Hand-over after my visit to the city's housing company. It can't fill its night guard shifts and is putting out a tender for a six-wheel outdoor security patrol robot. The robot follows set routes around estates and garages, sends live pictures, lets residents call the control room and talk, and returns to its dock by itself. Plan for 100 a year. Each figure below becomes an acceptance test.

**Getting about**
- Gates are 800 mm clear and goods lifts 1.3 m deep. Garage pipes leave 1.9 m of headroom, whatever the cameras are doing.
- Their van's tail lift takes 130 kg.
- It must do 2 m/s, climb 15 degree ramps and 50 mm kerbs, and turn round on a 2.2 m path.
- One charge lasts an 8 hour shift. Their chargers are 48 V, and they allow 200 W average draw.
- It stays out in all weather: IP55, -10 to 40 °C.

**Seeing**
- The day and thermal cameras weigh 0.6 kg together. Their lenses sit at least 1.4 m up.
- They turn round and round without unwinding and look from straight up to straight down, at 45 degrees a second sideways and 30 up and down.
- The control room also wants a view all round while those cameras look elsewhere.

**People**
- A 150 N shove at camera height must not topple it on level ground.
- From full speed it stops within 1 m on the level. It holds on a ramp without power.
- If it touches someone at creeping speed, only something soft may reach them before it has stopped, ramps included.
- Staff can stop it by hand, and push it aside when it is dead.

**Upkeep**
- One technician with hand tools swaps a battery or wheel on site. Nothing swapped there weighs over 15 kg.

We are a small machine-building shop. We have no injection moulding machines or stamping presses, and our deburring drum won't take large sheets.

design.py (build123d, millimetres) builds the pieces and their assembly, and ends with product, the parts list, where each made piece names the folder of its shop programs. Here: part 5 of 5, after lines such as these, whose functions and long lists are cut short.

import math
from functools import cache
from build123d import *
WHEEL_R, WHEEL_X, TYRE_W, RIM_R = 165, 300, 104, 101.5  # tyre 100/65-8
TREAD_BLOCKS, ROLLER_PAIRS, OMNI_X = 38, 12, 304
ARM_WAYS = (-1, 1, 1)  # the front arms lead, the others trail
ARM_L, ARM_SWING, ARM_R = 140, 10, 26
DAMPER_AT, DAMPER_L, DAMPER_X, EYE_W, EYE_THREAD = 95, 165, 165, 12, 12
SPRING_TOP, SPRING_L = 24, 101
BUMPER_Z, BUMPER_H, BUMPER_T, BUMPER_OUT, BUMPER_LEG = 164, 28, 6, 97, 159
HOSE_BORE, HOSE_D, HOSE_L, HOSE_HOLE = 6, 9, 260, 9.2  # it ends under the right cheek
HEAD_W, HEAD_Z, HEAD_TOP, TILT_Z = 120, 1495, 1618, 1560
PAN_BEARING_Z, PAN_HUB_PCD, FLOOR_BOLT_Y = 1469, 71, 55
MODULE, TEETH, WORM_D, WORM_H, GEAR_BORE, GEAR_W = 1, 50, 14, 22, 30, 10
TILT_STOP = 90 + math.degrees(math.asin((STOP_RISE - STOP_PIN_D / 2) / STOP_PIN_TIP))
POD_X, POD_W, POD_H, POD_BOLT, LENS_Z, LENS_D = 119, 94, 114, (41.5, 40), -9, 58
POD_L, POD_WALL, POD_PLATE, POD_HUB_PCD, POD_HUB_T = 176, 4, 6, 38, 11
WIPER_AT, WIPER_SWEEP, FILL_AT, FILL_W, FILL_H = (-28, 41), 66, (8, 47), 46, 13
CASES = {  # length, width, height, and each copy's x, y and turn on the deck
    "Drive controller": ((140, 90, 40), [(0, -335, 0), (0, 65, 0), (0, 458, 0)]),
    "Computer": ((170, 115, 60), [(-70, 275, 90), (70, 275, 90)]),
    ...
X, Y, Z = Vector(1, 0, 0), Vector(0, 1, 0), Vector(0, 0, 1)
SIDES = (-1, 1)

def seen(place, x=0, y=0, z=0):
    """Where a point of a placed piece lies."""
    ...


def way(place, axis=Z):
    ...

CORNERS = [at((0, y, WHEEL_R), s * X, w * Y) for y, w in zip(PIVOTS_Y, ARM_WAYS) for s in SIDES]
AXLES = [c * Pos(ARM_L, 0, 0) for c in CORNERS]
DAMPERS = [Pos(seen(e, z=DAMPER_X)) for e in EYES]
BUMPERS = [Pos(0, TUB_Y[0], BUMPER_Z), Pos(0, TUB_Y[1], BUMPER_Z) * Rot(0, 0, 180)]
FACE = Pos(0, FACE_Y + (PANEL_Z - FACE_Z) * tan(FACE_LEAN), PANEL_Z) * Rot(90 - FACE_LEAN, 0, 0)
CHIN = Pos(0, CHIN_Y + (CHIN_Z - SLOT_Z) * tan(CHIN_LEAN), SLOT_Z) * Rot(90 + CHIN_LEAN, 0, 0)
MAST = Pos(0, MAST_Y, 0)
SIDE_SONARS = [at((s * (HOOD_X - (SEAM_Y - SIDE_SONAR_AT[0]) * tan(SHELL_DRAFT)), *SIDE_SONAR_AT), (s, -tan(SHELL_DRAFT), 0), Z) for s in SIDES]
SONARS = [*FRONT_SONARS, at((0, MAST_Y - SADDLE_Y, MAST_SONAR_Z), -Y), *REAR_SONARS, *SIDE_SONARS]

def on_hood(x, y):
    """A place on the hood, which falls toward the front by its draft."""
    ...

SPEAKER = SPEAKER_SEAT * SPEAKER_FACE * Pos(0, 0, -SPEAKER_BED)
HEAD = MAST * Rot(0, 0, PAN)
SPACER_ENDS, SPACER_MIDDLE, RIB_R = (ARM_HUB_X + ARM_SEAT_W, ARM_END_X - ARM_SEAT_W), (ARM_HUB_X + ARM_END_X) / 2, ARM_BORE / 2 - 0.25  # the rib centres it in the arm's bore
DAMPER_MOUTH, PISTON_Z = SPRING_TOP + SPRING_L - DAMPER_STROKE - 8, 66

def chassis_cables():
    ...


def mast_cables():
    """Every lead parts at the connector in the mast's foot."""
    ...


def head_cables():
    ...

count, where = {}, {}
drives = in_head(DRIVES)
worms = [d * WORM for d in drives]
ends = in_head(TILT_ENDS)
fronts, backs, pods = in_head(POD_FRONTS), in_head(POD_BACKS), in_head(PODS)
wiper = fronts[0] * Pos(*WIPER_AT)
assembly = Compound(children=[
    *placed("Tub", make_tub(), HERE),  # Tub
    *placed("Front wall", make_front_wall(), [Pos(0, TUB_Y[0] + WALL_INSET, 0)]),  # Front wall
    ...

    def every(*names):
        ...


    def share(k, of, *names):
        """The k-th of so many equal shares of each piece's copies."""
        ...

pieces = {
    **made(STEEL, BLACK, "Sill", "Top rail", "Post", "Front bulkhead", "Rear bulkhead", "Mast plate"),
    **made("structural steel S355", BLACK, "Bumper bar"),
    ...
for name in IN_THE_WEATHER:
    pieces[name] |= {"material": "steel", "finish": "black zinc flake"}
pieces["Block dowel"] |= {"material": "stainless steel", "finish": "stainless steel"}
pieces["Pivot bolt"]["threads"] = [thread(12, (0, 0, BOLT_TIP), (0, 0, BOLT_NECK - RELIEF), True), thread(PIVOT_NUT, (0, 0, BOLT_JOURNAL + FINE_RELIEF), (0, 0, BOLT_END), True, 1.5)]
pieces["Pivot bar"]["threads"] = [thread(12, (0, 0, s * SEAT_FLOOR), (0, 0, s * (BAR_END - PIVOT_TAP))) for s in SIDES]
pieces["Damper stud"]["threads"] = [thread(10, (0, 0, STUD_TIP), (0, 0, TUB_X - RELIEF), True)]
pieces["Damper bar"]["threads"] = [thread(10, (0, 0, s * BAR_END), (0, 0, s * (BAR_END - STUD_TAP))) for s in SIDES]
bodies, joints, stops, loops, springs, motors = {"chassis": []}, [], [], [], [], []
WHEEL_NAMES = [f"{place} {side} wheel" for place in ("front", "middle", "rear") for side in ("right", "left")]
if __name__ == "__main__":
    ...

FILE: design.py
    for k, (corner, axle, damper) in enumerate(zip(CORNERS, AXLES, DAMPERS)):
        n, wheel = k + 1, WHEEL_NAMES[k]
        arm, body, rod = f"arm {n}", f"damper {n}", f"rod {n}"
        bodies[arm] = share(k, 6, "Swing arm", "Arm bearing outer", "Hub axle", "Torque plate", "Torque screw", "Axle nut", "Lower eye screw")
        bodies[body], bodies[rod] = share(k, 6, "Damper body", "Damper spring"), share(k, 6, "Damper rod", "Bump stop")
        bodies[wheel] = share(k, 6, "Hub shell", "Wheel screw") + (share(k, 4, "Rim", "Tyre") if k < 4 else share(k - 4, 2, "Omni carrier"))
        joints += [{"name": arm, "type": "hinge", "on": "chassis", "moves": arm, "at": seen(corner, z=SPACER_MIDDLE), "axis": X * ARM_WAYS[k // 2], "range": [-ARM_SWING, ARM_SWING]},
                   {"name": body, "type": "hinge", "on": "chassis", "moves": body, "at": damper.position, "axis": X},
                   {"name": rod, "type": "slide", "on": body, "moves": rod, "at": seen(damper, z=-DAMPER_MOUTH), "axis": Z},
                   {"name": wheel, "type": "hinge", "on": arm, "moves": wheel, "at": seen(axle, z=WHEEL_X), "axis": X}]
        loops.append({"between": [rod, arm], "at": seen(damper, z=-DAMPER_L), "axis": X})
        stops += [{"joint": arm, "at": ARM_SWING, "between": [f"Bump stop-{n}", f"Damper body-{n}"]}, {"joint": arm, "at": -ARM_SWING, "between": [f"Damper rod-{n}", f"Damper body-{n}"]}]
        springs.append({"copy": f"Damper spring-{n}", "from": [body, seen(damper, z=-SPRING_TOP)], "to": [rod, seen(damper, z=-SPRING_TOP - SPRING_L)]})
        motors.append({"joint": wheel, "by": [f"Hub axle-{n}", f"Hub shell-{n}"], "rated": 15, "peak": 40, "speed": 696, "brake": True})
    ROLLERS = ("Large roller", "Small roller")
    for name in ROLLERS:
        for k, (copy, place) in enumerate(zip(every(name), where[name])):
            roller = f"{name.lower()} {k + 1}"
            bodies[roller] = [copy]
            joints.append({"name": roller, "type": "hinge", "on": WHEEL_NAMES[4 + k // ROLLER_PAIRS], "moves": roller, "at": place.position, "axis": way(place)})

    WORM_PARTS = ("Worm", "Near bearing inner", "Far bearing inner", "Stepper rotor", "Worm set screw")
    bodies["head"] = every("Slip ring rotor", "Pan bearing outer", "Pan hub", "Head floor", "Hub screw", "Encoder reader", "Reader screw", "Worm block", "Block dowel", "Worm shim", "Near bearing outer", "Far bearing outer", "Stepper",
                           "Stepper screw", "Pan block screw", "Tilt block screw", "Tilt stop", "Tilt stop screw", "Head housing", "Floor screw", "Bearing cartridge", "Cartridge screw", "Tilt bearing outer", "Tilt seal",
                           "Head board", "Board spacer", "Head board screw", "Lid gasket", "Head lid", "Lid screw")
    bodies["pods"] = share(1, 2, "Clutch hub", "Tolerance ring", "Worm wheel", "Wheel set screw", "Encoder ring") + every(
        "Tilt shaft", "Tilt stop pin", "Tilt bearing inner", "Wave washer", "Zoom pod", "Thermal pod", "Pod hub", "Pod hub screw", "Pod set screw", "Camera sled", "Zoom camera", "Thermal camera", "Camera screw", "Pod gasket", "Gasket stop", "Zoom front",
        "Thermal front", "Pod back", "Desiccant pack", "Pod screw", "Zoom window", "Thermal window", "Fill lamp", "Wiper servo", "Servo nut", "Sun shield", "Shield spacer", "Shield screw")
    bodies["pan worm"], bodies["tilt worm"] = share(0, 2, *WORM_PARTS), share(1, 2, *WORM_PARTS)
    bodies["wiper"] = every("Wiper shaft", "Wiper arm", "Wiper blade", "Wiper nut")
    joints += [{"name": "pan", "type": "hinge", "on": "chassis", "moves": "head", "at": seen(MAST, z=PAN_BEARING_Z + 14), "axis": Z},
               {"name": "tilt", "type": "hinge", "on": "head", "moves": "pods", "at": seen(HEAD, z=TILT_Z), "axis": way(HEAD, -X), "range": [-90, 90]},
               *[{"name": name, "type": "hinge", "on": "head", "moves": name, "at": w.position, "axis": way(w)} for name, w in zip(("pan worm", "tilt worm"), worms)],
               {"name": "wiper", "type": "hinge", "on": "pods", "moves": "wiper", "at": wiper.position, "axis": way(wiper), "range": [0, WIPER_SWEEP]}]
    stops += [{"joint": "tilt", "at": s * TILT_STOP, "between": ["Tilt stop pin-1", "Tilt stop-1"]} for s in SIDES]
    couples = [{"follows": f"{axis} worm", "drive": axis, "ratio": TEETH, "between": [f"Worm-{k + 1}", f"Worm wheel-{k + 1}"]} for k, axis in enumerate(("pan", "tilt"))]
    motors += [{"joint": axis, "by": [f"Stepper-{k + 1}", f"Stepper rotor-{k + 1}"], "rated": 2.5, "peak": 4, "speed": speed} for k, (axis, speed) in enumerate((("pan", 60), ("tilt", 40)))]
    motors.append({"joint": "wiper", "by": ["Wiper servo-1", "Wiper shaft-1"], "rated": 0.15, "peak": 0.3, "speed": 120})

    # ------------------------------------------------------------ joins
    def joined(how, small, large):
        """Each copy of the small piece with its share of the large one."""
        return [[f"{small}-{k + 1}", f"{large}-{k * count[large] // count[small] + 1}", how] for k in range(count[small])]

    # The tub's walls and tray are TIG welded with 5356 wire; the tub is sized for the soft zone beside its seams.
    # Screws and plain nuts go in with sealing thread locker. The spigots of ring, neck, head floor, cartridges and pod hubs, and the
    # deck on the tub, are set in liquid gasket that parts again; neither is drawn or listed as a join
    joins = [join for how, pairs in {
        "weld": [("Front wall", "Tub"), ("Rear wall", "Tub"), ("Battery tray", "Tub"), ("Post", "Sill"), ("Post", "Top rail"), ("Top rail", "Mast plate"), ("Mast foot", "Mast"), ("Mast plug", "Mast"),
                 *[(rail, end) for rail in ("Sill", "Top rail") for end in ("Front bulkhead", "Rear bulkhead")]],
        "press": [("Deck nut", "Tub"), ("Door standoff", "Rear wall"), ("Cover nut", "Deck"), ("Unit nut", "Deck"), ("Board standoff", "Deck"),
                  ("Hatch standoff", "Main cover"), ("Bracket nut", "Lidar bracket"), ("Pedestal insert", "Pedestal"), ("Collar insert", "Mast collar"),  # the inserts are pressed in hot
                  ("Arm bearing outer", "Swing arm"), ("Pan bearing outer", "Pan hub"), ("Pan seal", "Neck"), ("Tilt bearing outer", "Bearing cartridge"), ("Tilt seal", "Bearing cartridge"),
                  ("Near bearing inner", "Worm"), ("Far bearing inner", "Worm"), ("Near bearing outer", "Worm block"), ("Far bearing outer", "Worm block"),
                  ("Tolerance ring", "Clutch hub"), ("Worm wheel", "Tolerance ring"), ("Tilt stop pin", "Tilt shaft"),
                  ("Mast seal", "Mast collar"), ("Mast grommet", "Ring base"), ("Head socket", "Mast grommet"),  # held by the rubber's squeeze
                  ("Tilt bearing inner", "Tilt shaft")],  # a push fit, which the wave washer can shift
        "crimp": [("Sill nut", "Sill")],
        "glue": [("Face stud", "Front shell"), ("Antenna", "Front shell"), ("Display panel", "Front shell"), ("Lamp insert", "Front shell"), ("Lidar cap", "Lidar top"), ("Collar gasket", "Mast collar"), ("Lidar gasket", "Pedestal"),
                 ("Speaker seat", "Front shell"), ("Speaker", "Speaker seat"), ("Drain hose", "Speaker seat"), ("Drain hose", "Front shell"),  # bedded in adhesive sealant, which is not drawn
                 ("Sonar saddle", "Mast"), ("Camera pane", "Window ring"), ("Lamp pane", "Window ring"), ("Encoder ring", "Clutch hub"), ("Zoom window", "Zoom front"), ("Thermal window", "Thermal front"),
                 ("Fill lamp", "Zoom front"), ("Desiccant pack", "Pod back"), ("Wiper blade", "Wiper arm"), ("Front skirt", "Front shell"), ("Rear skirt", "Rear shell"), ("Front cover seal", "Main cover"),
                 ("Rear cover seal", "Main cover"), ("Rim seal", "Main cover"), ("Corner seal", "Deck"),
                 ("Right gutter", "Main cover"), ("Left gutter", "Main cover"), ("Roof ring", "Main cover")],  # these three in polyurethane adhesive sealant, whose bead is not drawn
    }.items() for pair in pairs for join in joined(how, *pair)]
    joins += [[dowel, seat, "press"] for dowel, seat in zip(every("Block dowel"), ["Head floor-1"] * 2 + ["Head housing-1"] * 2)]
    joins += [[mesh, gutter, "glue"] for mesh, gutter in zip(every("Vent mesh"), every("Right gutter", "Left gutter"))]
    joins += [[sonar, seat, "glue"] for sonar, seat in zip(every("Sonar"), ["Front shell-1"] * 2 + ["Sonar saddle-1"] + ["Rear shell-1"] * 2 + ["Front shell-1"] * 2)]

    # ------------------------------------------------------------ order of assembly
    def put(copies, toward=None, travel=40):
        copies = every(copies) if isinstance(copies, str) else copies
        return {"put": copies, **({"from": toward, "travel": travel} if toward else {})}

    def each(name, travel=30, sign=1, only=None):
        """Screws, nuts and the like: each comes in along its own axis."""
        steps = {}
        for copy, place in zip(every(name), where[name]):
            if not only or copy in only:
                steps.setdefault(tuple(round(c, 4) + 0.0 for c in way(place) * sign), []).append(copy)
        return [put(copies, toward, travel) for toward, copies in steps.items()]

    def led(name, *moves):
        """Screws that are brought in from the side before they go home."""
        return [{"put": [copy], "path": [move(place) for move in moves]} for copy, place in zip(every(name), where[name])]

    def built(name, steps, toward, travel):
        return [{"group": name, "steps": steps}, put(["@" + name], toward, travel)]

    order = [put("Tub"), put("Battery tray", Y, 540), put("Front wall", -Y), put("Rear wall", Y),
             *each("Deck nut", 10), *each("Door standoff", 10, -1), *each("Motor socket"), *each("Socket nut", 15), *each("Edge grommet", 10), *each("Drain valve", 20)]
    for k, out in enumerate((-Y, Y)):
        order += built(f"bumper {k + 1}", [put([f"Bumper bar-{k + 1}"]), put(share(k, 2, "Edge rail", "Contact edge"), out), put(share(k, 2, "Edge screw"), -out, 20)], out, 80)
    order += [*each("Bumper screw"), *led("Bumper nut", lambda p: way(p) * 25, lambda p: Z * 230), {"put": ["Pivot bar-3"], "path": [Y * -345, Z * 230]}, put(every("Pivot bar")[:2], Z, 230),
              *each("Pivot bolt", 70), put("Damper bar", Z, 60), *each("Damper stud")]
    for k, corner in enumerate(CORNERS):
        out, mine = way(corner), lambda *names: share(k, 6, *names)
        bearing = lambda i: [f"Arm bearing inner-{2 * k + i}", f"Arm bearing outer-{2 * k + i}"]
        order += [*built(f"corner {k + 1}", [
            put(mine("Swing arm")), put(bearing(1), -out), put(mine("Pivot spacer"), out, 70), put(bearing(2), out), put(mine("Hub axle", "Hub shell"), out, 50), put(mine("Torque plate"), -out),
            put(mine("Torque screw"), -out), put(mine("Axle nut"), -out), put(mine("Damper body", "Damper rod", "Damper spring", "Bump stop"), -out), put(mine("Lower eye screw"), -out)], out, 100),
            put(mine("Pivot nut"), out), put(mine("Upper eye screw"), out), put(mine("Motor plug"), out, 20)]
    order += built("deck", [put("Deck"), *each("Cover nut", 10), *each("Unit nut", 10), *each("Board standoff", 15, -1), put("Grommet", Z, 10)], Z, 40)
    order += [*each("Deck screw"), put(every(*CASES), Z, 80), *each("Unit screw"), put(every("Power board", "Control board"), Z), *each("Board screw")]
    order += built("upper frame", [put("Front bulkhead"), put("Sill", Y), put("Post", Z), put("Top rail", Z), put("Rear bulkhead", Y), put("Mast plate", Z), *each("Sill nut", 20)], Z, 140)
    order += [*each("Sill screw"), put(share(0, 2, "Corner seal"), Y, 12), put(share(1, 2, "Corner seal"), -Y, 12)]
    hood, face, chin = way(on_hood(0, 0)), way(FACE), way(CHIN)
    sonar = lambda k: share(k, len(SONARS), "Sonar", "Sonar sleeve")
    order += [{"group": "front", "steps": [
        put("Front shell"), *each("Face stud", 15), put("Display panel", face), put("Lamp insert", chin), put(every("Display", "Screen", "Display gasket"), -face),
        *[put(share(k, 2, "Head lamp", "Lamp gasket"), -chin) for k in range(2)], *each("Face nut", 15), put("Front skirt", Y, 260), put("Hood grommet", hood, 10), put(sonar(0), -Y), put(sonar(1), -Y),
        *[put(sonar(k + 5), way(p)) for k, p in enumerate(SIDE_SONARS)], put("Antenna", -hood), put("Call button", hood, 50), put(["Panel nut-1"], -hood, 45),
        *built("speaker", [put("Speaker seat"), put("Speaker", -way(SPEAKER))], -hood, 40), put("Drain hose", -hood, HOSE_L + 10),
        *built("lidar", [put("Pedestal"), *each("Pedestal insert"), put("Lidar gasket", Z), put(every("Lidar", "Lidar top"), Z), *each("Lidar screw"), put("Lidar cap", Z)], hood, 40),
        *built("bracket", [put("Lidar bracket"), *each("Bracket nut", 10)], -hood, 30), *each("Pedestal screw")]},
        {"put": ["@front"], "path": [[0, -25, 0], [0, 0, 32], [0, -260, 0]]}]
    order += built("rear", [put("Rear shell"), put("Rear skirt", -Y, 130), put(every("Stop button", "Isolator", "Charge socket", "Reset switch", "Release switch"), Y, 50), put(every("Panel nut")[1:], -Y, 45),
                            put("Fan filter", Y), *each("Fan screw", 50), put("Fan", -Y), put("Fan guard", -Y), *each("Fan nut", 15), put(sonar(3), Y), put(sonar(4), Y)], Y, 150) + each("Shell screw", 12) + led("Bracket screw", lambda p: Y * 260, lambda p: Z * 100)
    order += built("mast", [put("Mast foot"), put("Mast", Z), put("Mast plug", Z), put("Mast connector", -Z), *each("Connector screw")], Z, 80) + each("Mast screw")
    order += built("cover", [put("Main cover"), *each("Hatch standoff", 10, -1), put(every("Front cover seal", "Rear cover seal"), -Z, 300),
                             put(["Rim seal-1"], X, 15), put(["Rim seal-2"], -X, 15), put("Right gutter", X - Z, 30), put("Left gutter", -X - Z, 30),
                             *each("Vent mesh", 10), put("Roof ring", -Z), *each("Roof grommet", 10),
                             *[put(share(k, 2, "Beacon gasket", "Beacon base", "Beacon bezel") + every(lens), Z) for k, lens in enumerate(("Blue lens", "Red lens"))],
                             *each("Beacon screw")], Z, 950)
    order += [*each("Cover screw"), *built("collar", [put("Mast collar"), *each("Collar insert", 10), put("Mast seal", Z, 15), put("Collar gasket", -Z)], Z, 660), *each("Collar screw"),
              put("Sonar saddle", -Y), put(sonar(2), -Y), put("Ring base", Z), *each("Base screw"), put("Mast grommet", Z), put("Head socket", Z)]
    order += built("ring cameras", [put("Camera carrier"), *each("Ring camera"), *each("Lamp board"), *each("Module screw")], Z, 40) + each("Carrier screw", 10)

    def worm_drive(k):
        mine, along = lambda *names: share(k, 2, *names), way(worms[k])
        shaft = built(f"worm {k + 1}", [put(mine("Worm")), put(mine("Near bearing inner", "Near bearing outer"), along), put(mine("Far bearing inner", "Far bearing outer"), -along)], along, 70)
        return built(f"worm drive {k + 1}", [put(mine("Worm block")), *shaft, put(mine("Worm shim"), along), put(mine("Stepper", "Stepper rotor"), along), put(mine("Stepper screw"), -along, 14), *each("Worm set screw", 10, only=mine("Worm set screw"))],
                     way(drives[k], X), 70)

    def worm_wheel(k, toward, travel):
        mine, up = lambda name: share(k, 2, name), way(drives[k])
        return built(f"worm wheel {k + 1}", [put(mine("Clutch hub")), put(mine("Encoder ring"), -up, 15), put(mine("Tolerance ring"), up, 15), put(mine("Worm wheel"), up, 15)], toward, travel)

    def pod(k, tube, camera):
        mine, out = lambda *names: share(k, 2, *names), way(ends[k])
        return built(f"pod {k + 1}", [put(tube), {"put": mine("Pod hub"), "path": [out * 10, way(HEAD, Y) * 130]}, put(mine("Pod hub screw"), -out), put(mine("Camera sled"), way(HEAD, -Y), 100),
                                      put(camera, way(HEAD, -Y), 100), put(mine("Camera screw"), -Z), put(mine("Shield spacer"), Z), put(mine("Sun shield"), Z, 50), put(mine("Shield screw"), Z)], out, 40)

    def pod_back(k):
        mine, out = lambda name: share(k, 2, name), way(backs[k])
        return built(f"pod back {k + 1}", [put(mine("Pod back")), put(mine("Desiccant pack"), -out, 15)], out, 30)

    pair = lambda name, k: [f"{name} inner-{k + 1}", f"{name} outer-{k + 1}"]
    ahead = way(HEAD, -Y)
    head = [put("Neck"), put("Pan seal", Z), put("Pan spindle", -Z, 110), *each("Spindle screw"), put(every("Slip ring stator", "Slip ring rotor"), -Z, 60), *each("Slip ring screw"),
            *built("pan hub", [put("Pan hub"), put(pair("Pan bearing", 0), Z), put(pair("Pan bearing", 1), Z), put("Head floor", Z), *each("Hub screw"),
                               put(["Encoder reader-1"], Z), put(share(0, 2, "Reader screw"), -Z)], Z, 90),
            put("Pan spacer", Z, 50), *worm_wheel(0, Z, 40), put("Spindle nut", Z), *each("Wheel set screw", 10, only=["Wheel set screw-1"]),
            *worm_drive(0), put(share(0, 2, "Block dowel"), Z, 50), *each("Pan block screw", 50),
            *built("housing", [put("Head housing"), put(["Encoder reader-2"], way(HEAD, X), 20), put(share(1, 2, "Reader screw"), way(HEAD, -X))], Z, 70), *each("Floor screw"),
            *worm_wheel(1, Z, 100), *built("tilt shaft", [put("Tilt shaft"), *each("Tilt stop pin")], way(ends[1]), 170), put("Wave washer", way(ends[1]), 50)]
    for k, end in enumerate(ends):
        head += built(f"cartridge {k + 1}", [put([f"Bearing cartridge-{k + 1}"]), put(pair("Tilt bearing", k), -way(end)), put([f"Tilt seal-{k + 1}"], way(end))], way(end), 50)
    head += [*each("Cartridge screw"), *each("Wheel set screw", 10, only=["Wheel set screw-2"]), *worm_drive(1), put(share(1, 2, "Block dowel"), way(HEAD, -X)), *each("Tilt block screw"),
             put("Tilt stop", Z, 70), *each("Tilt stop screw"), put("Lid gasket", Z),
             *built("lid", [put("Head lid"), put("Board spacer", -Z), put("Head board", -Z), *each("Head board screw")], Z, 40), *each("Lid screw"),
             *pod(0, "Zoom pod", "Zoom camera"), *pod(1, "Thermal pod", "Thermal camera"), *each("Pod set screw"), *each("Pod gasket"), *each("Gasket stop", 10), *pod_back(0), *pod_back(1),
             *built("zoom front", [put("Zoom front"), put(every("Zoom window", "Fill lamp"), ahead), put(every("Wiper servo", "Wiper shaft"), -ahead), put("Servo nut", ahead)], ahead, 50),
             *built("thermal front", [put("Thermal front"), put("Thermal window", ahead)], ahead, 40), *each("Pod screw"),
             *built("wiper arm", [put("Wiper arm"), put("Wiper blade", -ahead)], ahead, 20), put("Wiper nut", ahead),
             *built("window ring", [put("Window ring"), *each("Camera pane"), *each("Lamp pane")], -Z, 50), *each("Neck screw")]
    order += built("head", head, Z, 100) + each("Ring screw")
    for k, corner in enumerate(CORNERS):
        order.append(put(share(k, 4, "Rim", "Tyre") if k < 4 else share(k - 4, 2, "Omni carrier", *ROLLERS), way(corner), 110))
    order += [*each("Wheel screw"), put("Battery", Y, 560), put("Door gasket", Y, 20),
              {"group": "door", "steps": [put("Battery door"), put(every("Charge block", "Charge gasket"), Y), *each("Charge screw")]},
              {"put": ["@door"], "path": [Y * 30, Z * 10, Y * 100]}, *each("Door screw", 15), *each("Battery screw", 20),
              *each("Hatch gasket"), *each("Side hatch"), *each("Hatch screw")]

    # Supply rails and what hangs on them. The six main leads are single cores; every other cable holds both leads of its load.
    # 48 V, 60 A, 10 mm2: battery, main fuse, isolator, contactor, branch fuses; the minus lead goes by the contactor's return stud.
    #   Charge block (20 A, 2.5 mm2) and charge socket (15 A, 1.5 mm2) go to the battery's own fused charge ports.
    #   The battery's CAN port gives charge, current, temperature and alarms, by the control board, to the driving computer. The charge block's docking
    #   switch goes to the control board, and the charge socket's inhibit contact to the safety controller.
    # 48 V drive rail, 3 x 20 A, 4 mm2: a branch fuse for each dual controller, which talk CAN to the driving computer. Each hub cable carries three
    #   phases of 1 mm2 (6.5 A, 17 A at peak torque), the encoder, the brake coil and its release switch, and is unplugged at the tub's wall; there the
    #   brake's two pairs part from it.
    # 48 V, 10 A: contactor's inlet, board fuse, power board, which fuses both converters, the stop loop and the brake release.
    # Stop: the safety controller watches both channels of each stop button, each edge's end resistor, the contactor's mirror contact, the six release
    #   switches in series and the charge socket. A button, an edge, a pulled lever, a charger's plug or a cut lead opens all its outputs, and only the
    #   reset key closes them again. Each output has its own cable and plug. Torque is cut twice: by an STO pair to each drive controller, and by the
    #   contactor, on channel A. The brakes are cut twice: their plus by channel A, their return by channel B. A third relay cuts the head's motor rail.
    #   So one weld or short still stops all six wheels, and the computers stay on.
    #   The power board pulls the brakes off at full voltage, and halves it once they are off.
    # To push a stopped robot, the release key feeds both poles of the brakes past the stop; with no supply at all, each brake's hand lever is latched
    #   open, and the robot can't be reset until all six are back.
    # 12 V, 12 A: converter to the control board, which feeds computers, switch, router, display and lidar, switches head lamps, beacons, ring lamps, fans and
    #   the brake relay, reads the seven sonars, the call button, the docking switch and the safety controller's status, and shares a CAN channel of the
    #   driving computer with the battery.
    # 24 V, 3 A: converter to the power board. One 2 A fuse feeds the safety controller and, by mast and slip ring, the head board, which reads both encoders
    #   and gives 12 V to cameras and fill lamp; another the motor rail, for the head board's two stepper drivers and the wiper.
    # Ethernet: switch to both computers, router, lidar and, on a lead each through the slip ring, both pods. The ring cameras and the loudspeaker hang on the
    #   video computer, and the antenna's three leads on the router. The looms' ties and clips are not drawn
    product = {
        "name": "Six-wheel outdoor security patrol robot",
        "yearly": 100,
        "pieces": pieces,
        "bodies": bodies,
        "joins": joins,
        "joints": joints,
        "stops": stops,
        "loops": loops,
        "couples": couples,
        "springs": springs,
        "drives": motors,
        "tools": [{"on": "Zoom pod-1", "at": seen(pods[0], 0, -POD_L / 4, LENS_Z), "payload_kg": 0.6}],
        "rolls": {"along": [0, -1, 0], "wheels": [[name, *(share(k, 4, "Tyre") if k < 4 else share(k - 4, 2, *ROLLERS))] for k, name in enumerate(WHEEL_NAMES)]},
        "cables": chassis_cables() + mast_cables() + head_cables(),
        "order": order,
        "show": [{"move": {"roll": 700, "pan": 50, "tilt": -15}, "seconds": 1.6},
                 {"move": {"roll": 1000, "pan": -70, "tilt": 45}, "seconds": 1.6},
                 {"light": True, "move": {"wiper": WIPER_SWEEP, "tilt": -50}, "seconds": 1},
                 {"move": {"wiper": 0, "pan": 180, "tilt": 0}, "seconds": 1.5},
                 {"move": {"roll": 1500, "pan": 360}, "seconds": 1.5}],
        # On patrol it takes 125 W for its electronics, 9 W to hold the brakes off and 39 W to roll; the rest is for scrub in turns and a safety scanner.
        "spec": {"grams": 100000, "size": [704, None, 1628], "volts": 48, "watts": 200, "run_hours": 8, "ip": 55,
                 "loads": [{"on": "Bumper bar-2", "newtons": 770, "way": -Y, "at": seen(BUMPERS[1], 0, -BUMPER_OUT)},  # all that the tyres can push
                           {"on": "Head housing-1", "newtons": 210, "way": X, "at": seen(HEAD, z=TILT_Z)}]},
    }
